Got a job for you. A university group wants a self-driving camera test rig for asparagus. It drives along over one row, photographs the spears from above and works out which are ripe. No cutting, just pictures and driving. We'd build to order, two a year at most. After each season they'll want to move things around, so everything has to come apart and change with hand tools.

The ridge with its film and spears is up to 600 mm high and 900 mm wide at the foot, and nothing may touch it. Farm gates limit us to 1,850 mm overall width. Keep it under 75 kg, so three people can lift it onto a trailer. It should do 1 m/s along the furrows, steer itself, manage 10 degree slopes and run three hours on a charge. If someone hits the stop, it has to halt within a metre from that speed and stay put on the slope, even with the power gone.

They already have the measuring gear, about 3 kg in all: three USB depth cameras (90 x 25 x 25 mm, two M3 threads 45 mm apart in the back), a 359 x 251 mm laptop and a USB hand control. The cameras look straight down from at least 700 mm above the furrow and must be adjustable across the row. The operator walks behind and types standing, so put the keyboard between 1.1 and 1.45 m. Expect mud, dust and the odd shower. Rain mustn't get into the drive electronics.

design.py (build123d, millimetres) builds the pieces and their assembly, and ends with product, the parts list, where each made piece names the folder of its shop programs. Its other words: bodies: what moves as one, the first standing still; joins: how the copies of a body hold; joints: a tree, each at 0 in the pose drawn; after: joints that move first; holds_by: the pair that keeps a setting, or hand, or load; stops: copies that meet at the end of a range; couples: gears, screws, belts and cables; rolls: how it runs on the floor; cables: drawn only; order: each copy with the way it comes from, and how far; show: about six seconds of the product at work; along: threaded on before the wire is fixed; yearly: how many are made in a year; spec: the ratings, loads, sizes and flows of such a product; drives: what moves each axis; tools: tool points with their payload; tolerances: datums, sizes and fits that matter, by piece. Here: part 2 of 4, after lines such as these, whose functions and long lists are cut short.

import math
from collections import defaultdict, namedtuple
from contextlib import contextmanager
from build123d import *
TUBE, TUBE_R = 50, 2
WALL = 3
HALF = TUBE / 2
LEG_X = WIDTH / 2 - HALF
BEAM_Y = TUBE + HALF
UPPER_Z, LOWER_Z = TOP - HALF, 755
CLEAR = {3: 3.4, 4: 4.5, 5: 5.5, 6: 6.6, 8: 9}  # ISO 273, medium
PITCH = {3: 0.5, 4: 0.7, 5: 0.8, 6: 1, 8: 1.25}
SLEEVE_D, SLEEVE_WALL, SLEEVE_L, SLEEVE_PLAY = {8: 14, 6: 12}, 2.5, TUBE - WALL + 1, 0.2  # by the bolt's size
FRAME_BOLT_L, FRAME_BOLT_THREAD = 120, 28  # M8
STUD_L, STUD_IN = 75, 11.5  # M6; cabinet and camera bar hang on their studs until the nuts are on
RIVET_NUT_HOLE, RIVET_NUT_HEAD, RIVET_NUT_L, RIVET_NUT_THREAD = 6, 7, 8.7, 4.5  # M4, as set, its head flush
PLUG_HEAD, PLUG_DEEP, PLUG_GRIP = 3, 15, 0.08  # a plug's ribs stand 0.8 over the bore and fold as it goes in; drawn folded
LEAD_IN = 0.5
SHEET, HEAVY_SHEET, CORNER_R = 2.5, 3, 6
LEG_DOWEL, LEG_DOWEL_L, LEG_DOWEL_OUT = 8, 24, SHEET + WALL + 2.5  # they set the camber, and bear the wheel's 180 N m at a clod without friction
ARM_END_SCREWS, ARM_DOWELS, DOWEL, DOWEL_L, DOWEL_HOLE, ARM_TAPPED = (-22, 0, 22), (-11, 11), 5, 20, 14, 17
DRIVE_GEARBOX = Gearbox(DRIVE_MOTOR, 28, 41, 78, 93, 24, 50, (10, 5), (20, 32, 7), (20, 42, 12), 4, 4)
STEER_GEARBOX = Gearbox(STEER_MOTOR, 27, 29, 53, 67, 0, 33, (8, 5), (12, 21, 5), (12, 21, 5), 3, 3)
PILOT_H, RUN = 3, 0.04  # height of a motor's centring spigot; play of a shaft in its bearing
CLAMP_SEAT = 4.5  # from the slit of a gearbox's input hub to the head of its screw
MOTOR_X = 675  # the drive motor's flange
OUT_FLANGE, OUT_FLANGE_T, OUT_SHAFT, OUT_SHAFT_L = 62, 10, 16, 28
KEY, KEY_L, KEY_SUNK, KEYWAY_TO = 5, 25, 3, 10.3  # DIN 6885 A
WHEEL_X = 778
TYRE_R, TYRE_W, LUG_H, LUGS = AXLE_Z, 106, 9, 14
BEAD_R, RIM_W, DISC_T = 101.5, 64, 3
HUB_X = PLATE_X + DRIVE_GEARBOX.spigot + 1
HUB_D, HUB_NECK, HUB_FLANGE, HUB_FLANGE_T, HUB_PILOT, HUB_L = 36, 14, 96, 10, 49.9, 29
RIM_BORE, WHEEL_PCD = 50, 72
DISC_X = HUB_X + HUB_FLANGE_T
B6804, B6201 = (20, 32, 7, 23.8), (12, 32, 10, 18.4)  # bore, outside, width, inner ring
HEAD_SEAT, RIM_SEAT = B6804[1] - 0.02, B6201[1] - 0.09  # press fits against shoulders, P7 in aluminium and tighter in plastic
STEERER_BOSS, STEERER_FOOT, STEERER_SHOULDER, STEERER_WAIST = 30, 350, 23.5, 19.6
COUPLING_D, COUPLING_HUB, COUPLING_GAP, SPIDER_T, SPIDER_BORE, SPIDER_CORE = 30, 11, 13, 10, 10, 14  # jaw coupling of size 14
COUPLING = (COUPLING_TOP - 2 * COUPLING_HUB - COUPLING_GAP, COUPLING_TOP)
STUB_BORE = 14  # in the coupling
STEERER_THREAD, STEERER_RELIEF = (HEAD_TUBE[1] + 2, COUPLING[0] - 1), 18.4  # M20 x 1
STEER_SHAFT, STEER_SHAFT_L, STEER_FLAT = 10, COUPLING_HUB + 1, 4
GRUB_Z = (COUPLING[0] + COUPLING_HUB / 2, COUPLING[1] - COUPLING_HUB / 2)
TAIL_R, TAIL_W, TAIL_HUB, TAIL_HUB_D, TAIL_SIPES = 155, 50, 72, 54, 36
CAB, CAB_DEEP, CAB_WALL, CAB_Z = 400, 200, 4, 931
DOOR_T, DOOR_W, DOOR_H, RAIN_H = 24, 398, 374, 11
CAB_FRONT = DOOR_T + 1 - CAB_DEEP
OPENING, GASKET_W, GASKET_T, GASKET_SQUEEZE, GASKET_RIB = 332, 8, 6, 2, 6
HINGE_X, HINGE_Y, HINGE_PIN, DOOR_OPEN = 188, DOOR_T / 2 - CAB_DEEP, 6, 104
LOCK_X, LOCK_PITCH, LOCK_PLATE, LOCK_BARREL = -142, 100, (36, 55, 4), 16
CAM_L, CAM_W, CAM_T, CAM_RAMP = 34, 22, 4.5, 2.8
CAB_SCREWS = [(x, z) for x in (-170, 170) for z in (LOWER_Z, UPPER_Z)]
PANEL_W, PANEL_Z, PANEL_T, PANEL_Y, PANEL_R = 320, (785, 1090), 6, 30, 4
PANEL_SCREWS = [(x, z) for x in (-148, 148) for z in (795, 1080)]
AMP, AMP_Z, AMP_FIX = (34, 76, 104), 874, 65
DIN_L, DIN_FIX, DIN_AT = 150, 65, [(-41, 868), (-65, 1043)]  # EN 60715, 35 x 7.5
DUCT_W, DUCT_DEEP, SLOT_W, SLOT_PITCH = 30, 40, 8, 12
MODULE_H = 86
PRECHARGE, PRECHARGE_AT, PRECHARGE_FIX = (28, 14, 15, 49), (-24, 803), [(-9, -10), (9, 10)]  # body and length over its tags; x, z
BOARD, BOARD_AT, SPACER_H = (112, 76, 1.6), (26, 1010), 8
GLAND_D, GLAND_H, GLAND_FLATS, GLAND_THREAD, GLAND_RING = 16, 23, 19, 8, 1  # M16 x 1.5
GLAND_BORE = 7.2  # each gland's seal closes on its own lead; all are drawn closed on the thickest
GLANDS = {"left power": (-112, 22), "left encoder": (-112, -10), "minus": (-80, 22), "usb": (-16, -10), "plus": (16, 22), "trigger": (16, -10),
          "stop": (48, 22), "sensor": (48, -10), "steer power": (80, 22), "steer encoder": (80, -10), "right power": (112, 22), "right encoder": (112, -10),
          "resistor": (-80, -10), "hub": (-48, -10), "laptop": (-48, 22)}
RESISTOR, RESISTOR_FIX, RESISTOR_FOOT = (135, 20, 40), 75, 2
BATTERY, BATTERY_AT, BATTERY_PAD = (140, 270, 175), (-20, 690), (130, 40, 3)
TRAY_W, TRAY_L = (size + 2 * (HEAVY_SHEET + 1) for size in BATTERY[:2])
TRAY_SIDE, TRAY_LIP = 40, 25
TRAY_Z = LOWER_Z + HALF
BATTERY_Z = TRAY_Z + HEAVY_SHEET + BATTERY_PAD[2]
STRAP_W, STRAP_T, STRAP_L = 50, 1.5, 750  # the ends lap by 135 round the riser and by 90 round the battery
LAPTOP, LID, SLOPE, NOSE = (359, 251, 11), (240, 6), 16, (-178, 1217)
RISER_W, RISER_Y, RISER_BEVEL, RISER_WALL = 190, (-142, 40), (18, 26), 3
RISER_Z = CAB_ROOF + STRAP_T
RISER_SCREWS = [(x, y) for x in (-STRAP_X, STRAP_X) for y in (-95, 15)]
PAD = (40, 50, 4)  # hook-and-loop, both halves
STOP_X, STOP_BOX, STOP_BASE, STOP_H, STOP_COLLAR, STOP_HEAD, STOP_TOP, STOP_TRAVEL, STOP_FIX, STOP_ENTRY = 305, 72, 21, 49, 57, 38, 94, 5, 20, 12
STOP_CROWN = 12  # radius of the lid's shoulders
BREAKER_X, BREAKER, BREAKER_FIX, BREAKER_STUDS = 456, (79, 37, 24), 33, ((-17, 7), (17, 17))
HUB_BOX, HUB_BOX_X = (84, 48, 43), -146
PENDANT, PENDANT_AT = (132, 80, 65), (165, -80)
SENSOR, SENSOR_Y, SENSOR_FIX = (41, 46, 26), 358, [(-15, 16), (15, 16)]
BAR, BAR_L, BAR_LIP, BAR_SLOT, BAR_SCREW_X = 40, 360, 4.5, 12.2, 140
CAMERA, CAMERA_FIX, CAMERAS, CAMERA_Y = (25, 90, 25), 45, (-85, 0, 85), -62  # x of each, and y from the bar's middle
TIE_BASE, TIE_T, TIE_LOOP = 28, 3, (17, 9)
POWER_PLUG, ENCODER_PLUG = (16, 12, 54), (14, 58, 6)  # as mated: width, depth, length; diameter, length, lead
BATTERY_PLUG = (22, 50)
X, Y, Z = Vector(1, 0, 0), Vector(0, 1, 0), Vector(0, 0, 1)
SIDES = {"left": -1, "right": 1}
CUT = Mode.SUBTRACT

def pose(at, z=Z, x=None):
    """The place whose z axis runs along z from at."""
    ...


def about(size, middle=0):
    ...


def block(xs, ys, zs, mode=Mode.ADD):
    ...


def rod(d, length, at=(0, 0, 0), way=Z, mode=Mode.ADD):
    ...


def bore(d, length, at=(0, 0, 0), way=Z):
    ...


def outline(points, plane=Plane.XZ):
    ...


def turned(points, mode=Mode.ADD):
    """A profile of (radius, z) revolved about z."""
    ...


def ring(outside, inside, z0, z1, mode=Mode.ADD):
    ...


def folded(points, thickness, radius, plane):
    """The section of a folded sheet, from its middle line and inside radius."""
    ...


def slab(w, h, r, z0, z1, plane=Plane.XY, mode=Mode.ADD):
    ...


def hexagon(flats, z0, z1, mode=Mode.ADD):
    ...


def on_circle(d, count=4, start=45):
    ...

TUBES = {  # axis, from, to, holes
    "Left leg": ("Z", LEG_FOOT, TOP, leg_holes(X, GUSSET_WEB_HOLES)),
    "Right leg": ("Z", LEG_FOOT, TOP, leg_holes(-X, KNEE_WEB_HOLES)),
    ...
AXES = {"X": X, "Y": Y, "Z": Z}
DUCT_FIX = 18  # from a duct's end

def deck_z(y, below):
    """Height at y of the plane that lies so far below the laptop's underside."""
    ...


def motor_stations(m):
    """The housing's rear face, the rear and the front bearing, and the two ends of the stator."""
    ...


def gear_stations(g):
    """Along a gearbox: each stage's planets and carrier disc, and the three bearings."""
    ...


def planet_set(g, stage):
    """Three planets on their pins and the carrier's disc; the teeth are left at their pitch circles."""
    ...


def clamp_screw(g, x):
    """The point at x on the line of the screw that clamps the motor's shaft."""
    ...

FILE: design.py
def make_gearbox_shaft(g):
    _, second, (_, seat, _) = gear_stations(g)
    shoulder, d, length = (HUB_X - MOTOR_X, OUT_SHAFT, OUT_SHAFT_L) if g is DRIVE_GEARBOX else (g.length, STEER_SHAFT, STEER_SHAFT_L)
    end = shoulder + length
    with BuildPart() as shaft:
        planet_set(g, 1)
        r, tip = (g.output[0] - RUN) / 2, d / 2 - 0.01
        turned([(0, second[2]), (r + 1.5, second[2]), (r + 1.5, seat), (r, seat), (r, shoulder), (tip, shoulder), (tip, end - LEAD_IN), (tip - LEAD_IN, end), (0, end)])
        if g is DRIVE_GEARBOX:
            with BuildSketch(Plane.XZ.offset(KEY_SUNK - d / 2)):
                with Locations((0, shoulder + length / 2)):
                    SlotOverall(KEY_L, KEY, rotation=90)
            extrude(amount=-KEY, mode=CUT)
            bore(6, 16, (0, 0, end), -Z)
        else:
            block(about(d), (STEER_FLAT, d), (shoulder + 2, end), CUT)
    return shaft.part


def make_key():
    with BuildPart() as key:
        with BuildSketch():
            SlotOverall(KEY_L, KEY)
        extrude(amount=KEY)
    return key.part


def claws(inside, z0, z1, angles):
    """Jaws or legs of the coupling, each an eighth of a turn wide."""
    for angle in angles:
        section = outline([(inside / 2, z0), (COUPLING_D / 2, z0), (COUPLING_D / 2, z1), (inside / 2, z1)], Plane.XZ.rotated((0, 0, angle - 22.5)))
        revolve(section, Axis.Z, 45)


def make_coupling_half(k):
    """The lower (0) or the upper (1) hub, with two jaws and two set screws' holes."""
    way, d = 1 - 2 * k, (STUB_BORE, STEER_SHAFT)[k]
    face = COUPLING[k] + way * COUPLING_HUB
    with BuildPart() as hub:
        ring(COUPLING_D, d, COUPLING[k], face)
        claws(SPIDER_CORE + 0.6, face, face + way * (COUPLING_GAP + SPIDER_T) / 2, (90 * k, 90 * k + 180))
        for out in (-Y, X):
            bore(5, COUPLING_D, (0, 0, GRUB_Z[k]), out)
    return hub.part


def make_coupling_spider():
    z0, z1 = about(SPIDER_T, sum(COUPLING) / 2)
    with BuildPart() as spider:
        ring(SPIDER_CORE, SPIDER_BORE, z0, z1)
        claws(SPIDER_CORE - 1, z0, z1, range(45, 360, 90))
    return spider.part


def make_steerer_locknut():
    with BuildPart() as nut:
        ring(STEERER_SHOULDER, B6804[0], 0, 2)
        ring(32, B6804[0], 2, 8)
        with Locations(*[Location((x, y, 5), a) for a, (x, y) in zip(range(0, 360, 90), on_circle(32, 4, 0))]):
            Box(4, 4, 6, mode=CUT)
    return nut.part


def make_inner_ring(size):
    with BuildPart() as race:
        ring(size[3], size[0], 0, size[2])
    return race.part


def make_outer_ring(size):
    d, outside, w, inner = size
    with BuildPart() as race:
        ring(outside, inner + 0.1, 0, w)
        for z in (0, w - 0.3):  # seals
            ring(outside - 3.5, inner, z, z + 0.3, CUT)
    return race.part


# ---------------------------------------------------------------- bought: wheels (z along the axle)

VALVE_Z, TUBE_SECTION = 13.5, 39


def tyre_lug(s):
    """One bar of the chevron, from the middle of the tread down over one shoulder."""
    crown, w = TYRE_R - LUG_H, TYRE_W / 2
    with BuildPart() as lug:
        with BuildSketch(Plane.XZ):  # all that a lug may fill
            with BuildLine():
                ThreePointArc((TYRE_R - 19, -w), (TYRE_R, 0), (TYRE_R - 19, w))
                Polyline((TYRE_R - 19, w), (TYRE_R - 32, w), (TYRE_R - 42, w - 6), (crown - 16, w - 13), (crown - 4, 0),
                         (crown - 16, 13 - w), (TYRE_R - 42, 6 - w), (TYRE_R - 32, -w), (TYRE_R - 19, -w))
            make_face()
        revolve(axis=Axis.Z)
        with BuildSketch(Plane.YZ):
            with BuildLine():
                front = ThreePointArc((27, -6 * s), (-4, 24 * s), (-34, (w + 2) * s))
                rear = ThreePointArc((36, 3 * s), (9, 28 * s), (-16, (w + 2) * s))
                for end in (0, 1):
                    Line(front @ end, rear @ end)
            make_face()
        extrude(amount=TYRE_R + 1, dir=-X, mode=Mode.INTERSECT)
    return lug.part


def make_drive_tyre():
    crown, w, bead = TYRE_R - LUG_H, TYRE_W / 2, RIM_W / 2
    lugs = tyre_lug(1), tyre_lug(-1)
    with BuildPart() as tyre:
        with BuildSketch(Plane.XZ):
            with BuildLine():
                ThreePointArc((crown - 18, 4 - w), (crown, 0), (crown - 18, w - 4))
                for s in (-1, 1):
                    Polyline((crown - 18, s * (w - 4)), (crown - 33, s * (w - 1)), (crown - 36, s * (w - 3)))  # the shoulder and its step
                    ThreePointArc((crown - 36, s * (w - 3)), (crown - 60, s * (w - 5)), (BEAD_R + 14, s * (bead + 2)))
                    Polyline((BEAD_R + 14, s * (bead + 2)), (BEAD_R + 10, s * bead), (BEAD_R + 2, s * bead), (BEAD_R, s * (bead - 2)), (BEAD_R, s * (bead - 10)),
                             (BEAD_R + 15, s * (bead - 7)), (crown - 64, s * (w - 14)), (crown - 44, s * (w - 9)), (crown - 22, s * (w - 14)), (crown - 10, s * 18), (crown - 7, 0))
            make_face()
        revolve(axis=Axis.Z)
        ring(2 * crown + 1.6, 2 * crown - 4, *about(1.2))  # the mould's seam
        add([lugs[k % 2].rotate(Axis.Z, k * 180 / LUGS) for k in range(2 * LUGS)])
    return tyre.part


def make_drive_tube():
    middle = TYRE_R - LUG_H - 7 - TUBE_SECTION
    with BuildPart() as tube:
        Torus(middle, TUBE_SECTION)
        rod(7, 42, (78, 0, VALVE_Z), X)
        Torus(middle, TUBE_SECTION - 1.5, mode=CUT)
    return tube.part


def make_drive_rim():
    seat, flange, face = BEAD_R - 1, RIM_W / 2 + 1, DISC_X - WHEEL_X + DISC_T / 2
    half = [(seat - 15, 6), (seat - 7.5, 9), (seat - 7.5, 18), (seat, 21), (seat, flange), (seat + 10, flange), (seat + 13, flange + 4)]
    with BuildPart() as rim:
        revolve(folded([(r, -z) for r, z in half[::-1]] + half, 2, 1, Plane.XZ), Axis.Z)
        revolve(folded([(seat - 15, 0), (seat - 26, 0), (HUB_FLANGE / 2 + 9, face), (RIM_BORE / 2, face)], DISC_T, DISC_T, Plane.XZ), Axis.Z)
        with Locations(*on_circle(WHEEL_PCD)):
            Hole(CLEAR[8] / 2)
        bore(7.4, 20, (seat - 14, 0, VALVE_Z), X)
    return rim.part


def make_tail_tyre():
    middle, r = TAIL_R - TAIL_W / 2, TAIL_W / 2
    sipes = [Rot(Z=(k + 0.5 + s / 4) * 360 / TAIL_SIPES) * Location((middle, 0, 0), (0, -28 * s, 0)) * Location((r, 0, 0), (30 * s, 0, 0))
             for s in (-1, 1) for k in range(TAIL_SIPES)]
    with BuildPart() as tyre:
        with BuildSketch(Plane.XZ):
            with Locations((middle, 0)):
                Circle(r)
                Circle(r - 4, mode=CUT)
                Rectangle(TAIL_W, 12, align=(Align.MAX, Align.CENTER), mode=CUT)  # open between the beads
        revolve(axis=Axis.Z)
        with Locations(*sipes):  # fine slanted grooves on each side of the crown
            Box(3, 2, 22, mode=CUT)
    return tyre.part


def make_tail_tube():
    with BuildPart() as tube:
        Torus(TAIL_R - TAIL_W / 2, TAIL_W / 2 - 4.1)
        Torus(TAIL_R - TAIL_W / 2, TAIL_W / 2 - 5.2, mode=CUT)
    return tube.part


def make_tail_rim():
    well = TAIL_R - TAIL_W
    with BuildPart() as rim:
        turned([(well - 12, -8), (well - 4, -17), (well + 8, -17), (well + 8, 17), (well - 4, 17), (well - 12, 8)])
        Torus(TAIL_R - TAIL_W / 2, TAIL_W / 2, mode=CUT)
        rod(TAIL_HUB_D, TAIL_HUB, (0, 0, -TAIL_HUB / 2))
        with PolarLocations((well + TAIL_HUB_D / 2 - 14) / 2, 5):
            Box(well - TAIL_HUB_D / 2 - 4, 14, 14)
        bore(B6201[1] - 5, TAIL_HUB, (0, 0, -TAIL_HUB / 2))
        for s in (-1, 1):
            bore(RIM_SEAT, B6201[2], (0, 0, s * TAIL_HUB / 2), -s * Z)
    return rim.part


# ---------------------------------------------------------------- bought: cabinet

FRONT = Plane.XZ  # its offsets run toward the viewer
LOCK_Z = (-LOCK_PITCH / 2, LOCK_PITCH / 2)
BOSS_Y = PANEL_Y + PANEL_T - TUBE


def make_cabinet_body():
    inside = CAB - 2 * CAB_WALL
    with BuildPart() as body:
        slab(CAB, CAB, 5, 0, -CAB_FRONT, FRONT)
        slab(inside, inside, 2, CAB_WALL, -CAB_FRONT - CAB_WALL, FRONT, CUT)
        slab(OPENING, OPENING, 8, CAB_WALL, -CAB_FRONT, FRONT, CUT)
        for x, z in CAB_SCREWS:  # moulded-in nuts for the wall fixing
            rod(18, 16, (x, 0, z - CAB_Z), -Y)
            bore(6, 13, (x, 0, z - CAB_Z), -Y)
        for x, z in PANEL_SCREWS:
            rod(16, -BOSS_Y, (x, 0, z - CAB_Z), -Y)
            bore(6, 12, (x, BOSS_Y, z - CAB_Z), Y)
        for x, y in GLANDS.values():
            bore(GLAND_D + 0.2, CAB_WALL, (x, y - TUBE, -CAB / 2))
        for x, y in RISER_SCREWS:
            bore(CLEAR[5], CAB_WALL, (x, y - TUBE, CAB / 2), -Z)
    return body.part


def make_rain_strip(s=1):
    """The red strip over or under the door, with the hinge's pin."""
    with BuildPart() as strip:
        block(about(CAB), (-CAB_DEEP, CAB_FRONT), (s * (CAB / 2 - RAIN_H), s * CAB / 2))
        fillet(strip.faces().sort_by(Axis.Y)[0].edges(), 3)
        rod(HINGE_PIN + 5, (CAB - DOOR_H) / 2 - RAIN_H - 0.1, (HINGE_X, HINGE_Y, s * (CAB / 2 - RAIN_H)), -s * Z)
        rod(HINGE_PIN, 16, (HINGE_X, HINGE_Y, s * (CAB / 2 - RAIN_H)), -s * Z)
    return strip.part


def make_upper_rain_strip():
    return make_rain_strip(1)


def make_lower_rain_strip():
    return make_rain_strip(-1)


def make_door_gasket():
    with BuildPart() as gasket:
        slab(OPENING + 2 * GASKET_W, OPENING + 2 * GASKET_W, 8 + GASKET_W, -CAB_FRONT, GASKET_T - CAB_FRONT, FRONT)
        slab(OPENING, OPENING, 8, -CAB_FRONT, GASKET_T - CAB_FRONT, FRONT, CUT)
    return gasket.part


def make_cabinet_door():
    back, rib = DOOR_T - CAB_DEEP, OPENING + GASKET_W
    with BuildPart() as door:
        with BuildSketch() as plan:
            with Locations((0, HINGE_Y)):
                Rectangle(DOOR_W, DOOR_T)
            fillet(plan.vertices().group_by(Axis.Y)[-1].sort_by(Axis.X)[-1], DOOR_W / 2 - HINGE_X)  # swings past the body
            fillet(plan.vertices().group_by(Axis.Y)[0], 3)
        extrude(amount=DOOR_H / 2, both=True)
        block((3 - DOOR_W / 2, HINGE_X - 8), (3 - CAB_DEEP, back), about(DOOR_H - 6), CUT)
        with BuildSketch(FRONT.offset(CAB_DEEP - 3)):  # the rib that presses the gasket
            RectangleRounded(rib + GASKET_RIB, rib + GASKET_RIB, 8 + (GASKET_W + GASKET_RIB) / 2)
            RectangleRounded(rib - GASKET_RIB, rib - GASKET_RIB, 8 + (GASKET_W - GASKET_RIB) / 2, mode=CUT)
        extrude(amount=-(CAB_DEEP - 3 + CAB_FRONT - GASKET_T + GASKET_SQUEEZE))
        for s in (-1, 1):
            bore(HINGE_PIN + 0.2, 16, (HINGE_X, HINGE_Y, s * DOOR_H / 2), -s * Z)
        for z in LOCK_Z:
            bore(LOCK_BARREL + 6, 3, (LOCK_X, -CAB_DEEP, z), Y)
    return door.part


CAM_Z = -(CAB_DEEP + CAB_FRONT + CAB_WALL)  # the cam's face, behind the door's front


def make_lock_housing():
    with BuildPart() as housing:
        slab(*LOCK_PLATE[:2], 6, 0, LOCK_PLATE[2])
        chamfer(housing.faces().sort_by(Axis.Z)[-1].edges(), 2)
        slab(LOCK_PLATE[0] - 12, LOCK_PLATE[1] - 18, 3, LOCK_PLATE[2] - 1, LOCK_PLATE[2], mode=CUT)
        rod(LOCK_BARREL + 6, -CAM_Z - 0.1, way=-Z)
        hexagon(27, -8, -3)  # its nut
        bore(LOCK_BARREL - 3.9, 60, (0, 0, 10), -Z)
        bore(LOCK_BARREL + 0.2, 10, (0, 0, -2))
    return housing.part


def make_lock_cam():
    """The double-bit insert and the cam, which reaches behind the cabinet's front flange."""
    with BuildPart() as cam:
        rod(LOCK_BARREL, 4.4, (0, 0, -1.9))
        ring(LOCK_BARREL - 3, 5, -0.5, 2.5, CUT)
        block(about(LOCK_BARREL - 4), about(2), (-0.5, 2))
        rod(LOCK_BARREL - 4, -CAM_Z, way=-Z)
        with BuildSketch(Plane.XY.offset(CAM_Z)):
            with Locations((CAM_W / 4 - CAM_L / 2, 0)):
                SlotOverall(CAM_L + CAM_W / 2, CAM_W)
        extrude(amount=-CAM_T)
        ramp = [(-2, CAM_Z), (CAM_W / 2, CAM_Z), (CAM_W / 2, CAM_Z - CAM_RAMP)]  # draws the door onto the gasket
        extrude(outline(ramp, Plane.YZ.offset(-CAM_W / 2)), CAM_L, dir=-X, mode=CUT)
    return cam.part


def make_gland():
    with BuildPart() as gland:
        rod(GLAND_D, GLAND_THREAD, (0, 0, GLAND_RING), -Z)
        hexagon(GLAND_FLATS, GLAND_RING, 5.5)
        turned([(0, 5.5), (8, 5.5), (8, 6.5), (9.1, 6.5), (9.1, GLAND_H - 6), (8.3, GLAND_H - 2), (6, GLAND_H), (0, GLAND_H)])
        hexagon(GLAND_FLATS, 6.5, 15)
        bore(GLAND_BORE, GLAND_H + GLAND_THREAD, (0, 0, -GLAND_THREAD))
    return gland.part


def make_gland_ring():
    with BuildPart() as seal:
        ring(GLAND_FLATS, GLAND_D, -0.15, GLAND_RING + 0.1)  # free; tightening squeezes it by a fifth
    return seal.part


def make_gland_nut():
    with BuildPart() as nut:
        hexagon(GLAND_FLATS, 0, 2.8)
        bore(GLAND_D, 2.8)
    return nut.part


# ---------------------------------------------------------------- bought: on the mounting plate (its face is y = 0)

def make_servo_drive():
    w, deep, h = AMP
    with BuildPart() as drive:
        block(about(w), (-deep, 0), about(h))
        block(about(w), (-3, 0), about(2 * AMP_FIX + 12))
        for k in range(7):  # cooling fins
            block((w / 2 - 4, w / 2), about(4, -12 - 9 * k), about(h), CUT)
        block(about(w - 4), (-38, -7), (h / 2, h / 2 + 6))  # supply and bus plugs
        for y in (-16, -46):  # motor and encoder plugs
            block(about(14), about(18, y), (-h / 2 - 8, -h / 2))
        for s in (-1, 1):
            bore(CLEAR[4], 3, (0, 0, s * AMP_FIX), -Y)
    return drive.part


def make_din_rail():
    with BuildPart() as rail:
        half = [(0, 13.5), (-6.5, 13.5), (-6.5, 17.5), (-7.5, 17.5), (-7.5, 12.5), (-1, 12.5)]
        extrude(outline(half + [(y, -z) for y, z in half[::-1]], Plane.YZ), DIN_L / 2, both=True)
        for s in (-1, 1):
            bore(CLEAR[4], 1, (s * DIN_FIX, 0, 0), -Y)
    return rail.part


def make_rail_module(width, poles):
    """A unit that clips on the 35 mm rail, with a screw terminal at the top and the bottom of each pole."""
    with BuildPart() as module:
        block(about(width), (-48, -4), about(MODULE_H))
        block(about(width), (-66, -48), about(45))
        block(about(width), (-7.5, -6.5), about(35), CUT)
        block(about(width), (-6.5, 0), about(32), CUT)
        for k in range(poles):
            x = (k + 0.5) * width / poles - width / 2
            block(about(width / poles - 5, x), (-70, -66), about(16, 6))
            for s in (-1, 1):
                bore(6, 5, (x, -48, s * 33), Y)
    return module.part


def make_minus_block():
    return make_rail_module(23.5, 2)


def make_drive_fuses():
    return make_rail_module(53.5, 3)


def make_logic_fuse():
    return make_rail_module(17.5, 1)


def make_contactor():
    return make_rail_module(45, 2)


def make_converter():
    return make_rail_module(52.5, 4)


def make_precharge_relay():
    return make_rail_module(17.5, 2)


def make_precharge_resistor():
    length, w, high, tags = PRECHARGE
    with BuildPart() as resistor:
        block(about(length), (-high, 0), about(w))
        rod(5, tags, (-tags / 2, -high / 2, 0), X)
        for x, z in PRECHARGE_FIX:
            block(about(10, x), (-2, 0), (0, 1.4 * z))
            bore(CLEAR[3], 2, (x, 0, z), -Y)
    return resistor.part


def make_brake_resistor():
    """A ribbed aluminium case on a foot, which lies on y = 0."""
    length, high, w = RESISTOR
    with BuildPart() as resistor:
        block(about(length), (0, high), about(w))
        block(about(2 * RESISTOR_FIX + 15), (0, RESISTOR_FOOT), about(w))
        for z in (-12, -4, 4, 12):
            block(about(length), (high - 2, high), about(4, z), CUT)
        for s in (-1, 1):
            bore(CLEAR[4], RESISTOR_FOOT, (s * RESISTOR_FIX, 0, 0), Y)
    return resistor.part


def make_duct(length):
    with BuildPart() as duct:
        block(about(length), (-DUCT_DEEP, 0), about(DUCT_W))
        block(about(length), (-DUCT_DEEP, -2), about(DUCT_W - 3), CUT)
        with Locations((0, -DUCT_DEEP / 2 - 4, 0)):
            with GridLocations(SLOT_PITCH, 0, round(length / SLOT_PITCH), 1):
                Box(SLOT_W, DUCT_DEEP, DUCT_W, mode=CUT)
        for s in (-1, 1):
            bore(CLEAR[4], 2, (s * (length / 2 - DUCT_FIX), 0, 0), -Y)
    return duct.part


def make_duct_cover(length):
    with BuildPart() as cover:
        block(about(length), (-DUCT_DEEP - 1.5, 3 - DUCT_DEEP), about(DUCT_W + 2))
        block(about(length), (-DUCT_DEEP, 3 - DUCT_DEEP), about(DUCT_W), CUT)
    return cover.part


def make_board_spacer():
    with BuildPart() as spacer:
        hexagon(5.5, 0, SPACER_H)
        rod(3, 6, way=-Z)
        bore(3, 6, (0, 0, SPACER_H), -Z)
    return spacer.part


# ---------------------------------------------------------------- bought: battery, laptop, small units

BATTERY_LEAD = Vector(45, -BATTERY[1] / 2, BATTERY[2] - 30)


def make_battery():
    w, deep, h = BATTERY
    with BuildPart() as battery:
        slab(w, deep, 8, 0, h)
        fillet(battery.edges().group_by(Axis.Z)[-1], 4)
        chamfer(battery.edges().group_by(Axis.Z)[0], 2)
        rod(18, 8, BATTERY_LEAD, -Y)  # strain relief of its lead
    return battery.part


def make_battery_pad():
    with BuildPart() as pad:
        slab(*BATTERY_PAD[:2], 3, 0, BATTERY_PAD[2])
    return pad.part


def make_strap(inside, plane):
    """Closed round the corners, which run anticlockwise; the rest of its length laps over the first side."""
    corners = [Vector(corner) for corner in inside]
    sides = [b - a for a, b in zip(corners, corners[1:] + corners[:1])]
    lap, along = STRAP_L - sum(side.length for side in sides) - 2 * math.pi * STRAP_T, sides[0].normalized()
    with BuildPart() as strap:
        with BuildSketch(plane):
            with BuildLine():
                Polyline(*inside, close=True)
            held = make_face()
            offset(amount=STRAP_T)
            with Locations(corners[0] + sides[0] / 2 + along.cross(Z) * STRAP_T):
                Rectangle(lap, 2 * STRAP_T, rotation=math.degrees(math.atan2(along.Y, along.X)))
            add(held, mode=CUT)
        extrude(amount=STRAP_W / 2, both=True)
    return strap.part


def make_battery_strap():
    half = [(TRAY_W / 2, 0), (TRAY_W / 2, TRAY_SIDE), (BATTERY[0] / 2, BATTERY_Z + BATTERY[2] - TRAY_Z)]
    return make_strap([half[-1], *[(-x, z) for x, z in half[::-1]], *half[:-1]], Plane.XZ)


def make_riser_strap():
    front, back = RISER_Y
    with BuildPart() as strap:
        add(make_strap([(back, 0), (back, deck_z(back, PAD[2]) - RISER_Z), (front, deck_z(front, PAD[2]) - RISER_Z), (front, 0)], Plane.YZ))
        for _, y in RISER_SCREWS[:2]:
            bore(12.5, STRAP_T, (0, y, 0), -Z)  # a washer lies here, so that the screw clamps no webbing
    return strap.part


KEY_PITCH, KEYBOARD_Y = 18.6, 118
KEY_ROWS = [[1.25, 1, 1, 1.25, 5, 1, 1, 1, 1, 1], [1.25, *[1] * 11, 2.25], [1.75, *[1] * 11, 1.75], [1.5, *[1] * 13], [*[1] * 13, 1.5], [14.5 / 15] * 15]
PAD_KEY = 0.85  # the number pad's keys are narrower


def key_caps(grow):
    with BuildSketch(Plane.XY.offset(LAPTOP[2] - 2)) as caps:
        for row, widths in enumerate(KEY_ROWS):
            x, tall = -KEY_PITCH * (14.5 + 4 * PAD_KEY) / 2, KEY_PITCH * (0.6 if row == 5 else 1)
            for w in widths + [PAD_KEY] * 4:
                with Locations((x + w * KEY_PITCH / 2, KEYBOARD_Y + row * KEY_PITCH + tall / 2)):
                    Rectangle(w * KEY_PITCH - 3 + grow, tall - 3 + grow)
                x += w * KEY_PITCH
    return caps.sketch


KEY_MAT = (about(340), (KEYBOARD_Y - 2, KEYBOARD_Y + 6 * KEY_PITCH), (LAPTOP[2] - 3, LAPTOP[2] - 2))
LID_PLANE = Plane(origin=(0, LAPTOP[1] - LID[1], LAPTOP[2]), x_dir=X, z_dir=(-Y).rotate(Axis.X, -SLOPE))  # upright on the sloping base
LID_HINGE, BARREL, KNUCKLE, LID_PIN = Vector(0, LAPTOP[1] - LID[1], LAPTOP[2] - 2), 290, 10, 5
USB_PORTS, POWER_PORT = (205, 187, 169), 222  # on the left side and on the right, from the nose


def make_laptop_base():
    w, deep, t = LAPTOP
    with BuildPart() as base:
        with BuildSketch():
            with Locations((0, deep / 2)):
                RectangleRounded(w, deep, 6)
        extrude(amount=t)
        chamfer(base.edges().group_by(Axis.Z)[0], 2)
        block(*KEY_MAT, CUT)
        extrude(key_caps(0.6), 2, mode=CUT)
        block(about(125, -26), (14, 100), (t - 0.6, t), CUT)  # touch pad
        rod(2 * LID[1], BARREL, LID_HINGE - X * BARREL / 2, X)  # hinge barrel
        for s in (-1, 1):
            block(about(KNUCKLE, s * (BARREL + KNUCKLE) / 2), (LID_HINGE.Y - LID[1] - 0.5, deep), (2.5, t), CUT)
            bore(LID_PIN, KNUCKLE, LID_HINGE + X * s * BARREL / 2, X * -s)
        for y in USB_PORTS:
            block((-w / 2 - 30, -w / 2), about(14, y), (2.5, t - 1))  # the leads' plugs
        rod(8, 22, (w / 2, POWER_PORT, 6), X)
    return base.part


def make_laptop_keys():
    with BuildPart() as keys:
        block(*KEY_MAT)
        extrude(key_caps(0), 2.6)
    return keys.part


def lid_panel(w, z0, z1, y0, y1, r, mode=Mode.ADD):
    with BuildSketch(LID_PLANE.offset(y0)) as panel:
        with Locations((0, (z0 + z1) / 2)):
            RectangleRounded(w, z1 - z0, r)
    extrude(panel.sketch, y1 - y0, mode=mode)


def make_laptop_lid():
    with BuildPart() as lid:
        lid_panel(LAPTOP[0], 1, LID[0], -LID[1] / 2, LID[1] / 2 - 1.5, 5)
        bore(2 * LID[1], BARREL, LID_HINGE - X * BARREL / 2, X)
        for s in (-1, 1):  # knuckles and pins of the friction hinge
            rod(2 * LID[1], KNUCKLE, LID_HINGE + X * s * BARREL / 2, X * s)
            rod(LID_PIN, KNUCKLE, LID_HINGE + X * s * BARREL / 2, X * -s)
    return lid.part


def make_laptop_screen():
    with BuildPart() as screen:
        lid_panel(LAPTOP[0] - 1, 5, LID[0] - 0.5, LID[1] / 2 - 1.5, LID[1] / 2, 4.5)
        lid_panel(345, 16, LID[0] - 8, LID[1] / 2 - 0.5, LID[1] / 2, 0.5, CUT)
        lid_panel(4, LID[0] - 6, LID[0] - 2, LID[1] / 2 - 0.8, LID[1] / 2, 1.9, CUT)  # webcam
    return screen.part


def make_stop_base():
    with BuildPart() as base:
        slab(STOP_BOX, STOP_BOX, 5, 0, STOP_BASE)
        slab(STOP_BOX - 6, STOP_BOX - 6, 3, 3, STOP_BASE, mode=CUT)
        block((STOP_BOX / 2 - 6, STOP_BOX / 2), about(24), (0, STOP_BASE))
        bore(GLAND_D, 9.5, (STOP_BOX / 2, 0, STOP_ENTRY), -X)
        block(about(20), about(30), (3, STOP_BASE - 3))  # two contact blocks, drawn as one
        for s in (-1, 1):
            bore(CLEAR[4], 3, (s * STOP_FIX, 0, 0))
    return base.part


def make_stop_lid():
    with BuildPart() as lid:
        with BuildSketch(Plane.YZ) as side:
            with Locations((0, STOP_BASE)):
                Rectangle(STOP_BOX, STOP_H - STOP_BASE, align=(Align.CENTER, Align.MIN))
            fillet(side.vertices().group_by(Axis.Y)[-1], STOP_CROWN)
        extrude(amount=STOP_BOX / 2, both=True)
        slab(STOP_BOX, STOP_BOX, 5, STOP_BASE, STOP_H, mode=Mode.INTERSECT)
        slab(STOP_BOX - 6, STOP_BOX - 6, 3, STOP_BASE, STOP_H - STOP_CROWN, mode=CUT)
        slab(STOP_BOX - 6, STOP_BOX - 2 * STOP_CROWN, 3, STOP_BASE, STOP_H - 4, mode=CUT)
        for s in (-1, 1):  # an arch in each side
            slab(32, 32, 12, STOP_BOX / 2 - 1.5, STOP_BOX / 2, Plane(origin=(0, 0, STOP_BASE), x_dir=Y, z_dir=s * X), CUT)
        rod(30, STOP_COLLAR - STOP_H + 12, (0, 0, STOP_H - 12))
        bore(18.2, STOP_COLLAR)
        with Locations((0, 0, STOP_H)):
            with GridLocations(STOP_BOX - 16, STOP_BOX - 20, 2, 2):  # sunk lid screws
                Cylinder(3, 4, mode=CUT)
    return lid.part


def make_stop_button():
    low, catch = STOP_COLLAR + STOP_TRAVEL, STOP_H - 12
    with BuildPart() as button:
        turned([(0, catch - 3), (11, catch - 3), (11, catch), (9, catch), (9, low), (STOP_HEAD / 2 - 2, low), (STOP_HEAD / 2 - 1, STOP_TOP - 12),
                (STOP_HEAD / 2, STOP_TOP - 10), (STOP_HEAD / 2, STOP_TOP), (0, STOP_TOP)])
        fillet(button.edges().group_by(Axis.Z)[-1], 5)
    return button.part


def make_breaker_body():
    w, deep, h = BREAKER
    with BuildPart() as body:
        slab(w, deep, 8, 0, 7)
        slab(w - 27, deep, 4, 0, h)
        chamfer(body.edges().group_by(Axis.Z)[-1], 2)
        for x, z in BREAKER_STUDS:
            rod(8, 9, (x, -deep / 2, z), -Y)
        for s in (-1, 1):
            bore(CLEAR[4], 7, (s * BREAKER_FIX, 0, 0))
    return body.part


def make_breaker_button():
    with BuildPart() as button:
        slab(18, 12, 3, BREAKER[2], BREAKER[2] + 7)
        rod(8, 17, (0, 0, BREAKER[2]))
        fillet(button.edges().group_by(Axis.Z)[-1], 2)
    return button.part


def make_usb_hub():
    with BuildPart() as hub:
        slab(*HUB_BOX[:2], 4, 0, HUB_BOX[2])
        chamfer(hub.edges().group_by(Axis.Z)[-1], 1.5)
    return hub.part


def make_hand_control():
    w, deep, h = PENDANT
    with BuildPart() as box:
        slab(w, deep, 10, 0, h)
        fillet(box.edges().group_by(Axis.Z)[-1] + box.edges().group_by(Axis.Z)[0], 5)
        block(about(12, 28 - w / 2), (-deep / 2, 1.5 - deep / 2), about(30, h / 2), CUT)  # enable key
        block(about(1.5, w / 2 - 14), (-deep / 2, 0.8 - deep / 2), (6, h - 6), CUT)
        rod(22, 22, (34, 10, h))
        rod(34, 16, (34, 10, h + 22))  # speed knob
        fillet(box.edges().group_by(Axis.Z)[-1], 3)
    return box.part


def make_hook_pad():
    with BuildPart() as pad:
        slab(*PAD[:2], 3, 0, PAD[2])
    return pad.part


def make_sensor_body():
    w, deep, h = SENSOR
    with BuildPart() as body:
        slab(w, deep, 3, 0, h - 4)
        rod(14, 30, (0, -deep / 2, 11), -Y)  # M12 plug
        for x, y in SENSOR_FIX:
            bore(CLEAR[4], h, (x, y, 0))
    return body.part


def make_sensor_lid():
    w, deep, h = SENSOR
    with BuildPart() as lid:
        slab(w, deep, 3, h - 4, h)
        for x, y in SENSOR_FIX:
            bore(CLEAR[4], h, (x, y, 0))
    return lid.part


def make_camera_bar():
    face = BAR / 2
    with BuildPart() as bar:
        with BuildSketch(Plane.YZ):
            RectangleRounded(BAR, BAR, 4)
            Circle(3.4, mode=CUT)
            with PolarLocations(0, 4):
                Polygon((face, -4), (face, 4), (face - BAR_LIP, 4), (face - BAR_LIP, 10), (face - BAR_LIP - 3, 10), (face - BAR_SLOT, 5),
                        (face - BAR_SLOT, -5), (face - BAR_LIP - 3, -10), (face - BAR_LIP, -10), (face - BAR_LIP, -4), align=None, mode=CUT)
        extrude(amount=BAR_L / 2, both=True)
    return bar.part


def make_slot_nut():
    with BuildPart() as nut:
        half = [(3.9, 1.2), (3.9, 0), (6.75, 0), (6.75, -4), (4.35, -6.4)]
        extrude(outline(half + [(-y, z) for y, z in half[::-1]], Plane.YZ.offset(-8)), 22, dir=X)
        bore(6, 10, (0, 0, -7))
    return nut.part


def make_camera():
    """Depth camera, looking down; its back, with two M3 threads 45 apart, is z = 0."""
    w, length, h = CAMERA
    with BuildPart() as camera:
        slab(w, length, w / 2 - 1, -h, 0)
        for y, d in ((-32, 8), (-18, 9), (8, 7), (32, 9)):  # colour lens, two infrared lenses and the projector
            bore(d, 1.5, (0, y, -h))
        for s in (-1, 1):
            bore(3, 5, (0, s * CAMERA_FIX / 2, 0), -Z)
    return camera.part


def make_tube_plug():
    inside = TUBE - 2 * WALL
    with BuildPart() as plug:
        slab(TUBE, TUBE, TUBE_R, 0, PLUG_HEAD)
        chamfer(plug.edges().group_by(Axis.Z)[-1], 0.8)
        block(about(inside - 2), about(inside - 2), (-PLUG_DEEP, 0))
        for k in range(3):  # ribs
            block(about(inside + PLUG_GRIP), about(inside + PLUG_GRIP), about(1.5, -4 - 4 * k))
        block(about(inside - 6), about(inside - 6), (-PLUG_DEEP, 0), CUT)
    return plug.part


def make_tie_mount():
    """An adhesive mount with its cable tie; the cables run along x."""
    w, h = TIE_LOOP
    with BuildPart() as mount:
        slab(TIE_BASE, TIE_BASE, 1.5, 0, TIE_T)
        block(about(4), about(w + 2), (TIE_T, TIE_T + h + 1))
        block(about(4), about(w), (TIE_T, TIE_T + h), CUT)
        block(about(6), (w / 2 + 1, w / 2 + 6), (TIE_T + 2, TIE_T + 7))
    return mount.part


def make_power_plug():
    """A keyed plug and socket in a lead, mated, with a latch on each side; the pins are left out."""
    w, deep, length = POWER_PLUG
    with BuildPart() as plug:
        rod(9, length, (0, 0, -length / 2))  # the leads' boots
        slab(w - 2, deep - 2, 3, *about(0.85 * length))
        slab(w, deep, 2, *about(0.6 * length))
        slab(w + 4, deep + 2, 2, *about(4))
        for x in about(w):
            block(about(3, x), about(6), about(0.5 * length))
    return plug.part


def make_encoder_plug():
    """A keyed plug and socket in a lead, mated, with their coupling ring; the pins are left out."""
    d, length, cable = ENCODER_PLUG
    half = [(0, length / 2), (cable / 2 + 1, length / 2), (0.42 * d, 0.35 * length), (0.42 * d, 0.12 * length), (d / 2, 0.12 * length), (d / 2, 0.5), (0.45 * d, 0.5)]
    with BuildPart() as plug:
        turned(half + [(r, -z) for r, z in half[::-1]])
    return plug.part


def make_battery_plug():
    with BuildPart() as plug:
        slab(BATTERY_PLUG[0], 12, 4, *about(BATTERY_PLUG[1]))
    return plug.part


# ---------------------------------------------------------------- bought: fasteners

HEADS = {"ISO4762": {3: (5.5, 3, 2.5), 4: (7, 4, 3), 5: (8.5, 5, 4), 6: (10, 6, 5), 8: (13, 8, 6)},  # diameter, height, key
         "ISO7380": {3: (5.7, 1.65, 2), 4: (7.6, 2.2, 2.5), 5: (9.5, 2.75, 3), 6: (10.5, 3.3, 4), 8: (14, 4.4, 5)}}
LOCKNUTS = {4: (7, 4.4, 6), 6: (10, 5.2, 7), 8: (13, 6.8, 9.2)}  # across flats, hexagon, height


def make_screw(standard, d, length):
    with BuildPart() as screw:
        turned([(0, 0), (d / 2, 0), (d / 2, 0.1 * d - length), (0.4 * d, -length), (0, -length)])
        if standard == "ISO4017":
            hexagon(13, 0, 5.3)
        elif standard == "ISO4026":
            hexagon(d / 2, -2.3, 0, CUT)
        else:
            head, high, key = HEADS[standard][d]
            rod(head, high)
            fillet(screw.edges().group_by(Axis.Z)[-1], (0.1 if standard == "ISO4762" else 0.75) * high)
            hexagon(key, 0.45 * high, high, CUT)
    return screw.part


def make_stud():
    with BuildPart() as stud:
        rod(6, STUD_L, way=-Z)
        chamfer(stud.edges().group_by(Axis.Z)[0], 0.6)
    return stud.part


def make_locknut(d):
    flats, hexagon_h, high = LOCKNUTS[d]
    with BuildPart() as nut:
        hexagon(flats, 0, hexagon_h)
        rod(0.94 * flats, high)
        chamfer(nut.edges().group_by(Axis.Z)[-1], 0.08 * d)
        bore(d, high)
    return nut.part


def make_rivet_nut():
    """As set: the neck fills the hole and has folded to a collar behind the wall."""
    r, head, neck = RIVET_NUT_HOLE / 2, RIVET_NUT_HEAD / 2, RIVET_NUT_THREAD - RIVET_NUT_L
    with BuildPart() as nut:
        turned([(2.35, 0), (head, 0), (r, r - head), (r, -WALL), (1.35 * r, -WALL), (1.35 * r, neck), (r - 0.05, neck), (r - 0.05, -RIVET_NUT_L), (2, -RIVET_NUT_L), (2, neck), (2.35, neck)])
    return nut.part


def make_washer(inside, outside, thickness):
    with BuildPart() as washer:
        ring(outside, inside, 0, thickness)
    return washer.part


def make_dowel(d, length):
    with BuildPart() as dowel:
        rod(d, length)
        chamfer(dowel.edges().filter_by(GeomType.CIRCLE), d / 10)
    return dowel.part


def make_insert(d):
    with BuildPart() as insert:
        ring(d + 1, d, -8, 0)
    return insert.part


# ---------------------------------------------------------------- list of pieces

def made(material, finish, *names, **more):
    return {name: {"folder": name.lower().replace(" ", "_"), "material": material, "finish": finish, **more} for name in names}

def unit(sold_as, *parts):
    """The parts of one bought unit: name, material, finish, grams and, where there are any, threads."""
    return {name: {"bought": sold_as, "material": material, "finish": finish, "grams": grams, **({"threads": threads[0]} if threads else {})}
            for name, material, finish, grams, *threads in parts}


def thread(d, at, way, depth, pitch=None, male=False):
    return {"male": male, "d": d, "pitch": pitch or PITCH[d], "from": list(Vector(at)), "to": list(Vector(at) + way * depth)}


def motor_parts(kind, sold_as, *grams):
    parts = (("housing", "aluminium", "black paint"), ("cap", "PA6", "black plastic"), ("stator", "copper", "copper"),
             ("rotor", "steel", "steel"), ("bearing", "bearing steel", "steel"), ("encoder", "FR4", "green plastic"),
             ("brake", "steel", "zinc steel"), ("brake disc", "phenolic laminate", "dark grey plastic"))
    return unit(sold_as, *[(f"{kind} motor {part}", material, finish, mass) for (part, material, finish), mass in zip(parts, grams)])


def gearbox_parts(kind, g, sold_as, *grams):
    m, drive = g.motor, g is DRIVE_GEARBOX
    parts = (("adapter", "aluminium", "aluminium", [thread(m.screw, (x, y, 0), Z, 2.4 * m.screw) for x, y in on_circle(m.pcd)]),
             ("ring", "steel", "#6b625a paint"),
             ("nose", "aluminium", "aluminium", *[[thread(5, (x, y, g.length), -Z, OUT_FLANGE_T) for x, y in on_circle(m.pcd)]] * drive),
             ("input", "steel", "steel", [thread(g.clamp, Vector(clamp_screw(g, CLAMP_SEAT)) - X * (CLAMP_SEAT + 0.5), -X, 7)]),
             ("carrier", "steel", "steel"),
             ("shaft", "steel", "steel", *[[thread(6, (0, 0, HUB_X - MOTOR_X + OUT_SHAFT_L), -Z, 16)]] * drive),
             ("bearing", "bearing steel", "steel"), ("input bearing", "bearing steel", "steel"), ("seal", "rubber NBR", "black rubber"), ("plug", "PA6", "black plastic"))
    return unit(sold_as, *[(f"{kind} gearbox {part}", material, finish, mass, *threads) for (part, material, finish, *threads), mass in zip(parts, grams)])


CABINET_THREADS = [thread(6, (x, 0, z - CAB_Z), -Y, 13) for x, z in CAB_SCREWS] + [thread(6, (x, BOSS_Y, z - CAB_Z), Y, 12) for x, z in PANEL_SCREWS]
PIECES = {
    **made("aluminium 6063-T6", "aluminium", *TUBES),
    **made("stainless steel 304", "stainless steel", "Bolt sleeve", "Screw sleeve", "Gusset bracket", "Knee bracket", "Post link", "Foot sleeve"),
    **made("stainless steel 303", "stainless steel", "Tail axle"),
    **made("aluminium 6061-T6", "aluminium", "Drive arm", "Gearbox plate", "Camera hanger"),
    **made("aluminium 6061-T6", "black anodised", "Steering bracket", "Head clamp cap", "Gearbox clamp cap", "Head tube", "Head spacer", "Axle spacer", "Hub spacer"),
    **made("steel C45", "zinc steel", "Wheel hub"),
    **made("structural steel S355", "black paint", "Steerer", threads=[thread(20, (0, 0, STEERER_THREAD[1]), -Z, STEERER_THREAD[1] - STEERER_THREAD[0], 1, True)]),
    **made("structural steel S355", "black paint", "Fork"),
    **made("aluminium 5052-H32", "aluminium", "Mounting plate", "Battery tray", "Laptop stand"),
    **made("aluminium 5052-H32", "black paint", "Side strip", "Floor strip"),
    **made("PETG", "#e4e0d8 plastic", "Riser"),
    **made("FR4", "green plastic", "Control board"),
    **motor_parts("Drive", "brushless servo motor 60 mm, 48 V, 400 W, 1.27 N m, 3000 rpm, with encoder and spring-applied brake 0.5 N m, 12 V 6 W, IP65", 370, 55, 430, 320, 35, 30, 190, 10),
    **motor_parts("Steering", "brushless servo motor 40 mm, 48 V, 100 W, 0.32 N m, 3000 rpm, with multi-turn absolute encoder, IP65", 115, 20, 120, 75, 10, 9),
    **gearbox_parts("Drive", DRIVE_GEARBOX, "planetary gearbox 60 mm, two stages, 50:1, 40 N m, square flange, long spigot with two 6004 bearings for a wheel",
                    245, 250, 160, 90, 130, 310, 69, 20, 5, 0.5),
    **gearbox_parts("Steering", STEER_GEARBOX, "planetary gearbox 40 mm, two stages, 40:1, 12 N m, round body", 75, 75, 35, 42, 35, 63, 7, 7, 1, 0.2),
    **unit("pneumatic wheel 4.00-8, tractor tread, 420 x 106, steel rim, 4 holes on 72",
           ("Drive tyre", "rubber", "#3c3d3e rubber", 2300), ("Drive tube", "butyl rubber", "black rubber", 330), ("Drive rim", "steel", "#b9bbbd paint", 1400)),
    **unit("pneumatic wheel 12 x 2, 310 x 50, plastic rim for two 6201 bearings",
           ("Tail tyre", "rubber", "#5e5850 rubber", 380), ("Tail tube", "butyl rubber", "black rubber", 90), ("Tail rim", "PP", "black plastic", 380)),
    **{f"{name} {race} ring": {"bought": f"BEARING {size}"} for name, size in (("Head bearing", 6804), ("Wheel bearing", 6201)) for race in ("inner", "outer")},
    **unit("parallel key DIN6885 A 5 x 5 x 25, steel C45", ("Key", "steel", "steel", 5)),
    **unit("jaw coupling size 14, 30 x 35, bores 14 and 10, 12.5 N m, 25 N m peak, two set screws a hub",
           *[(name, "aluminium", "black anodised", 21, [thread(5, Z * z + out * COUPLING_D / 2, -out, (COUPLING_D - d) / 2) for out in (-Y, X)])
             for name, z, d in zip(("Coupling", "Coupling hub"), GRUB_Z, (STUB_BORE, STEER_SHAFT))], ("Coupling spider", "TPU", "black plastic", 4)),
    **unit("self-locking slotted nut M20 x 1, with nose", ("Steerer locknut", "steel", "blackened steel", 22, [thread(20, (0, 0, 2), Z, 6, 1)])),
    **unit("wall cabinet 400 x 400 x 200, glass-filled polyester, IP66, with door, rain strips and two cam locks",
           ("Cabinet body", "PBT-GF30", "#c9ccce plastic", 3100, CABINET_THREADS), ("Cabinet door", "PBT-GF30", "#c9ccce plastic", 1050),
           ("Upper rain strip", "ABS", "#c22a45 plastic", 70), ("Lower rain strip", "ABS", "#c22a45 plastic", 70), ("Door gasket", "foam", "dark grey rubber", 25),
           ("Lock housing", "PA6", "#d5d7d8 plastic", 25), ("Lock cam", "zinc", "steel", 35)),
    **unit("screwed cable entry M16 x 1.5 for leads of 4.5 to 10 mm, with sealing ring, polyamide, IP68",
           ("Gland", "PA6", "black plastic", 6, [thread(GLAND_D, Z * GLAND_RING, -Z, GLAND_THREAD, 1.5, True)]), ("Gland ring", "rubber EPDM", "black rubber", 0.2)),
    **unit("hex lock nut M16x1.5, 19 across flats, 2.8 high", ("Gland nut", "brass", "nickel", 3, [thread(GLAND_D, (0, 0, 0), Z, 2.8, 1.5)])),
    **unit("servo drive 24 to 70 V, 10 A, 30 A peak, CANopen, encoder input, safe torque off, brake chopper", ("Servo drive", "aluminium", "black paint", 280)),
    **unit("mounting rail EN 60715, 35 x 7.5 x 150", ("Din rail", "steel", "zinc steel", 50)),
    **unit("distribution block 80 A, clip for 35 mm rail", ("Minus block", "PA6", "blue plastic", 70)),
    **unit("fuse holder 3 poles with comb, fuses 16 A, 16 A and 6 A, 80 V DC, clip for 35 mm rail", ("Drive fuses", "PA6", "white plastic", 190)),
    **unit("fuse holder with fuse 6 A, 80 V DC, clip for 35 mm rail", ("Logic fuse", "PA6", "white plastic", 60)),
    **unit("contactor 63 A, 80 V DC, coil 12 V 3 W, with mirror contact, clip for 35 mm rail", ("Contactor", "PA6", "grey plastic", 320)),
    **unit("DC converter 36 to 72 V in, 12 V out, 60 W, common minus, clip for 35 mm rail", ("Converter", "PC", "dark grey plastic", 220)),
    **unit("DC converter 36 to 72 V in, 19.5 V out, 65 W, isolated, clip for 35 mm rail", ("Laptop converter", "PC", "dark grey plastic", 220)),
    **unit("relay 6 A, 80 V DC, coil 12 V 0.4 W, clip for 35 mm rail", ("Precharge relay", "PA6", "grey plastic", 60)),
    **unit("wirewound resistor 22 ohm 25 W in an aluminium case", ("Precharge resistor", "aluminium", "#b8973c paint", 14)),
    **unit("brake resistor 10 ohm 100 W in an aluminium case, with thermal switch and lead, IP65", ("Brake resistor", "aluminium", "aluminium", 240)),
    **unit("slotted wire duct 30 x 40 x 312", ("Cross duct", "PVC", "grey plastic", 60)),
    **unit("slotted wire duct 30 x 40 x 144", ("Rising duct", "PVC", "grey plastic", 28)),
    **unit("clip-on duct cover 30 x 312", ("Cross duct cover", "PVC", "grey plastic", 22)),
    **unit("clip-on duct cover 30 x 144", ("Rising duct cover", "PVC", "grey plastic", 10)),
    **unit("brass board pillar M3, 8 high, with a 6 mm stud",
           ("Board spacer", "brass", "brass", 2, [thread(3, (0, 0, 0), -Z, 6, male=True), thread(3, (0, 0, SPACER_H), -Z, 6)])),
    **unit("LiFePO4 battery 51.2 V, 18 Ah, 60 A, cased, with protection board and thermistor", ("Battery", "ABS", "black plastic", 8300)),
    **unit("self-adhesive rubber pad 130 x 40 x 3", ("Battery pad", "rubber EPDM", "black rubber", 18)),
    **{name: {"bought": f"hook-and-loop strap {STRAP_W} x {STRAP_L}", "material": "fabric", "finish": "black fabric", "grams": 35} for name in ("Battery strap", "Riser strap")},
    **unit("laptop 16 inch, 359 x 251, with its own battery", ("Laptop base", "aluminium", "#c3c5d0 paint", 1180), ("Laptop keys", "ABS", "#2b2d33 plastic", 80),
           ("Laptop lid", "aluminium", "#c3c5d0 paint", 260), ("Laptop screen", "glass", "#090b12 plastic", 240)),
    **unit("emergency stop station 72 x 72, 38 mm head, 2 NC, twist to release",
           ("Stop base", "PC", "black plastic", 70, [thread(GLAND_D, (STOP_BOX / 2, 0, STOP_ENTRY), -X, 6, 1.5)]), ("Stop lid", "PC", "#e9b820 plastic", 55), ("Stop button", "PA6", "#d8402c plastic", 20)),
    **unit("circuit breaker 40 A, 60 V DC, surface mount, with trip button and boots over its studs", ("Breaker body", "bakelite", "black plastic", 100), ("Breaker button", "PA6", "#d02030 plastic", 3)),
    **unit("powered USB 3 hub, 4 ports of 900 mA, supply 12 V", ("Usb hub", "ABS", "black plastic", 120)),
    **unit("USB hand control with speed knob and enable key, 5 V", ("Hand control", "ABS", "black plastic", 350)),
    **unit("hook-and-loop pad 40 x 50, both halves self-adhesive", ("Hook pad", "PA6", "black plastic", 3)),
    **unit("inertial sensor 12 V 1 W, CAN, IP68, with M12 plug", ("Sensor body", "aluminium", "black paint", 80), ("Sensor lid", "aluminium", "#e88a60 paint", 15)),
    **unit("aluminium profile 40 x 40, slot 8, 360 long", ("Camera bar", "aluminium", "aluminium", 620)),
    **unit("sliding block M6, 22 long, for slot 8", ("Slot nut", "mild steel", "zinc steel", 14, [thread(6, (0, 0, 1.2), -Z, 7.6)])),
    **unit("depth camera 90 x 25 x 25, USB 3, 5 V 3 W", ("Camera", "aluminium", "aluminium", 72, [thread(3, (0, s * CAMERA_FIX / 2, 0), -Z, 5) for s in (-1, 1)])),
    **unit("tube end plug for tube 50 x 50 x 3", ("Tube plug", "polyethylene", "black plastic", 12)),
    **unit("adhesive cable tie mount 28 x 28, with tie", ("Tie mount", "PA6", "black plastic", 3)),
    **unit("in-line plug and socket, 6 poles, 20 A, keyed, IP67", ("Power plug", "PA6", "black plastic", 22)),
    **unit("in-line plug and socket, 8 poles, screened, keyed, IP67", ("Encoder plug", "brass", "nickel", 30)),
    **unit("battery plug and socket XT90, 90 A, keyed", ("Battery plug", "PA6", "#5a2420 plastic", 16)),
    "Rivet nut": {"bought": "blind rivet nut M4, reduced head, sheet 0.5-3, steel", "material": "zinc steel", "finish": "zinc steel", "grams": 1.1, "set": True,
                  "threads": [thread(4, -Z * RIVET_NUT_L, Z, RIVET_NUT_THREAD)]},
    **unit(f"long socket bolt M8 x {FRAME_BOLT_L} with a button head, class 10.9",
           ("Frame bolt", "steel", "zinc steel", 48, [thread(8, -Z * FRAME_BOLT_L, Z, FRAME_BOLT_THREAD, male=True)])),
    **unit("extra large washer ISO 7094 M8, 28 x 3", ("Wide washer M8", "steel", "zinc steel", 13)),
    **unit("large washer M8, 24 x 2, ISO 7093", ("Large washer M8", "steel", "zinc steel", 6)),
    **unit("pair of wedge-locking washers M6, 10.8 x 1.8, hardened", ("Wedge washer M6", "steel", "zinc steel", 0.7)),
    **unit("pair of wedge-locking washers M8, 13.5 x 2.5, hardened", ("Wedge washer M8", "steel", "zinc steel", 1.5)),
    **unit("shaft end washer 25 x 4 for M6, hardened", ("End washer", "steel", "zinc steel", 14)),
    **unit("sealing washer M5, 12 x 1.5, stainless with an EPDM face", ("Sealing washer", "stainless steel", "stainless steel", 1)),
    **{f"Locknut M{d}": {"bought": f"ISO7040 M{d}"} for d in (6, 8)},
    **unit("self-locking hex nut M4, 7 across flats, 6 high", ("Locknut M4", "steel", "zinc steel", 1, [thread(4, (0, 0, 0), Z, LOCKNUTS[4][2])])),
    "Washer M6": {"bought": "ISO7089 M6"}, "Stud": {"bought": f"ROD M6x{STUD_L}"},
    "Dowel": {"bought": f"ISO2338 {DOWEL}x{DOWEL_L}"}, "Leg dowel": {"bought": f"ISO2338 {LEG_DOWEL}x{LEG_DOWEL_L}"},
    "Insert": {"bought": "INSERT M5x8"}, "Stand insert": {"bought": "INSERT M4x8"},
}
CAP, BUTTON, HEX, GRUB = "ISO4762", "ISO7380", "ISO4017", "ISO4026"
SCREW_NAMES = {CAP: "Cap screw", BUTTON: "Button screw", HEX: "Wheel bolt", GRUB: "Set screw"}
WASHERS = {"Large washer M8": (8.4, 24, 2), "Wide washer M8": (9, 28, 3), "Washer M6": (6.4, 12, 1.6), "End washer": (6.4, 25, 4), "Sealing washer": (5, 12, 1.5),
           "Wedge washer M6": (6.5, 10.8, 1.8), "Wedge washer M8": (8.7, 13.5, 2.5)}


# ---------------------------------------------------------------- where each copy goes, in the order of assembly

PLACES, BODIES, JOINS, ORDER = defaultdict(list), {"frame": []}, [], []
benches = [ORDER]


def put(piece, at=(0, 0, 0), body="frame"):
    PLACES[piece].append(at if isinstance(at, Location) else Location(at))
    BODIES.setdefault(body, []).append(copy := f"{piece}-{len(PLACES[piece])}")
    return copy


def fit(copies, way=None, travel=60, **how):
    """One step: the copies come from that way, or by a list of straight moves."""
    if isinstance(way, list):
        how["path"] = [list(move) for move in way]
    elif way is not None:
        how.update({"from": list(way), "travel": travel})
    benches[-1].append({"put": [copies] if isinstance(copies, str) else copies, **how})
    return copies


def join(copies, to, how):
    JOINS.extend([copy, to, how] for copy in ([copies] if isinstance(copies, str) else copies))


@contextmanager
def aside(name, way, travel=60):
    """What is built on the bench and then fitted as one."""
    benches.append([])
    yield
    steps = benches.pop()
    benches[-1].append({"group": name, "steps": steps})
    fit("@" + name, way, travel)


def screws(standard, d, length, seats, way, body="frame", path=None):
    """Screws whose heads bear at the seats and look along way. Those without a locknut or wedge washers are set with thread locker."""
    name = f"{SCREW_NAMES[standard]} M{d}x{length}"
    PIECES[name] = {"bought": f"{standard} M{d}x{length}", "finish": "zinc steel"}
    return fit([put(name, pose(seat, way), body) for seat in seats], path or way, length + 5)


def rivet_nuts(seats, way):
    return fit([put("Rivet nut", pose(seat, way)) for seat in seats], way, 15)


def screwed_on(piece, at, way, *rows, sheet=HEAVY_SHEET):
    """A sheet piece on rivet nuts, its M4 screws tightened to 3 N m. Each row gives the nuts' places and the way their tube's face looks."""
    for seats, face in rows:
        rivet_nuts(seats, face)
    copy = fit(put(piece, at), way)
    for seats, face in rows:
        screws(BUTTON, 4, 12, [Vector(seat) + face * sheet for seat in seats], face)
    return copy


def washers(piece, seats, way, body="frame", path=None):
    """Gives the seats for the heads that bear on them."""
    fit([put(piece, pose(seat, way), body) for seat in seats], path or way, 25)
    return [Vector(seat) + way * WASHERS[piece][2] for seat in seats]


def sleeves(size, middles, face, washer):
    """A sleeve through each tube's far wall, to clamp the wall that looks along face, and its washer. Gives the seats for heads or nuts."""
    ends = [Vector(middle) + face * (HALF - WALL - SLEEVE_L) for middle in middles]
    fit([put({8: "Bolt sleeve", 6: "Screw sleeve"}[size], pose(end, -face)) for end in ends], -face, STUD_L)
    return washers(washer, ends, -face)


def locknuts(size, seats, way):
    fit([put(f"Locknut M{size}", pose(seat, way)) for seat in seats], way, 25)


def knots(seats, way, washer="Large washer M8"):
    """A bolt through two crossing tubes, tightened to 15 N m: 9 kN go through the two sleeves and the two walls that touch, whatever the tubes measure."""
    heads = sleeves(8, [Vector(seat) - way * HALF for seat in seats], -way, washer)
    fit([put("Frame bolt", pose(head, way)) for head in heads], way, FRAME_BOLT_L + 5)
    locknuts(8, sleeves(8, [Vector(seat) - way * (TUBE + HALF) for seat in seats], way, "Large washer M8"), -way)


def through_screws(length, middles, face):
    """M6 screws through a tube, into what lies on its face, tightened to 8 N m."""
    screws(CAP, 6, length, sleeves(6, middles, face, "Washer M6"), -face)


def studs(seats, way):
    """Set with thread locker, from the face that will lie on a tube."""
    fit([put("Stud", pose(Vector(seat) + way * (STUD_L - STUD_IN), way)) for seat in seats], way, 20)


def tube(name, at, way):
    """A frame tube, with a plug knocked into each end."""
    axis, start, end, _ = TUBES[name]
    with aside(name.lower(), way):
        copy = fit(put(name, at))
        for station, out in ((start, -AXES[axis]), (end, AXES[axis])):
            join(fit(put("Tube plug", pose(Vector(at) + AXES[axis] * station, out, Y if axis == "X" else X)), out, 20), copy, "press")
    return copy


def glands(places, way):
    for place in places:
        fit([put("Gland", place), put("Gland ring", place)], way, 20)


def spot(place, x, y, z):
    return (place * Location((x, y, z))).position


def gear_motor(kind, g, at, name, output):
    """A gearbox, and its motor slid into the clamp hub and screwed to the adapter."""
    m, axis = g.motor, spot(at, 0, 0, 1) - at.position
    up = lambda z: at * Location((0, 0, z))
    box = {part: put(f"{kind} gearbox {part}", at, body) for part, body in
           (("adapter", "frame"), ("ring", "frame"), ("nose", "frame"), ("input", f"{name} rotor"), ("carrier", f"{name} carrier"), ("shaft", output))}
    seats = gear_stations(g)[2]
    small = [put(f"{kind} gearbox {part}", up(z)) for part, z in zip(("input bearing", "bearing", "bearing", "seal"), (*seats, seats[2] + g.output[2] + 0.5))]
    fit([*box.values(), *small])
    parts = ("housing", "cap", "stator", "rotor", "encoder", *("brake", "brake disc") * bool(m.brake))
    motor = {part: put(f"{kind} motor {part}", at, f"{name} rotor" if part in ("rotor", "brake disc") else "frame") for part in parts}
    fit([*motor.values(), *[put(f"{kind} motor bearing", up(z)) for z in motor_stations(m)[1:3]]], -axis, m.shaft_l + 5)
    join(motor["rotor"], box["input"], "clamp")
    across = spot(at, 1, 0, 0) - at.position
    screws(CAP, g.clamp, 10, [spot(at, *clamp_screw(g, CLAMP_SEAT))], across, f"{name} rotor", [across * m.frame])
    for s in (-1, 1):
        fit(put(f"{kind} gearbox plug", at * pose(clamp_screw(g, s * m.frame / 2), s * X)), s * across, 10)
    screws(CAP, m.screw, 2 * m.flange if m.screw == 5 else 10, [spot(at, x, y, -m.flange) for x, y in on_circle(m.pcd)], -axis)
    return {**box, **motor, "at": at}


# Portal and rails
rails = {}
lower_beam = tube("Lower beam", (0, BEAM_Y, LOWER_Z), Z)
rivet_nuts([(x, BEAM_Y + HALF, LOWER_Z) for x in (-RESISTOR_FIX, RESISTOR_FIX)], Y)
legs = {side: tube(f"{side.title()} leg", (s * LEG_X, HALF, 0), -Y) for side, s in SIDES.items()}
knots([(s * LEG_X, 0, LOWER_Z) for s in (-1, 1)], -Y, "Wide washer M8")
upper_beam = tube("Upper beam", (0, BEAM_Y, UPPER_Z), Y)
knots([(s * LEG_X, 0, UPPER_Z) for s in (-1, 1)], -Y, "Wide washer M8")
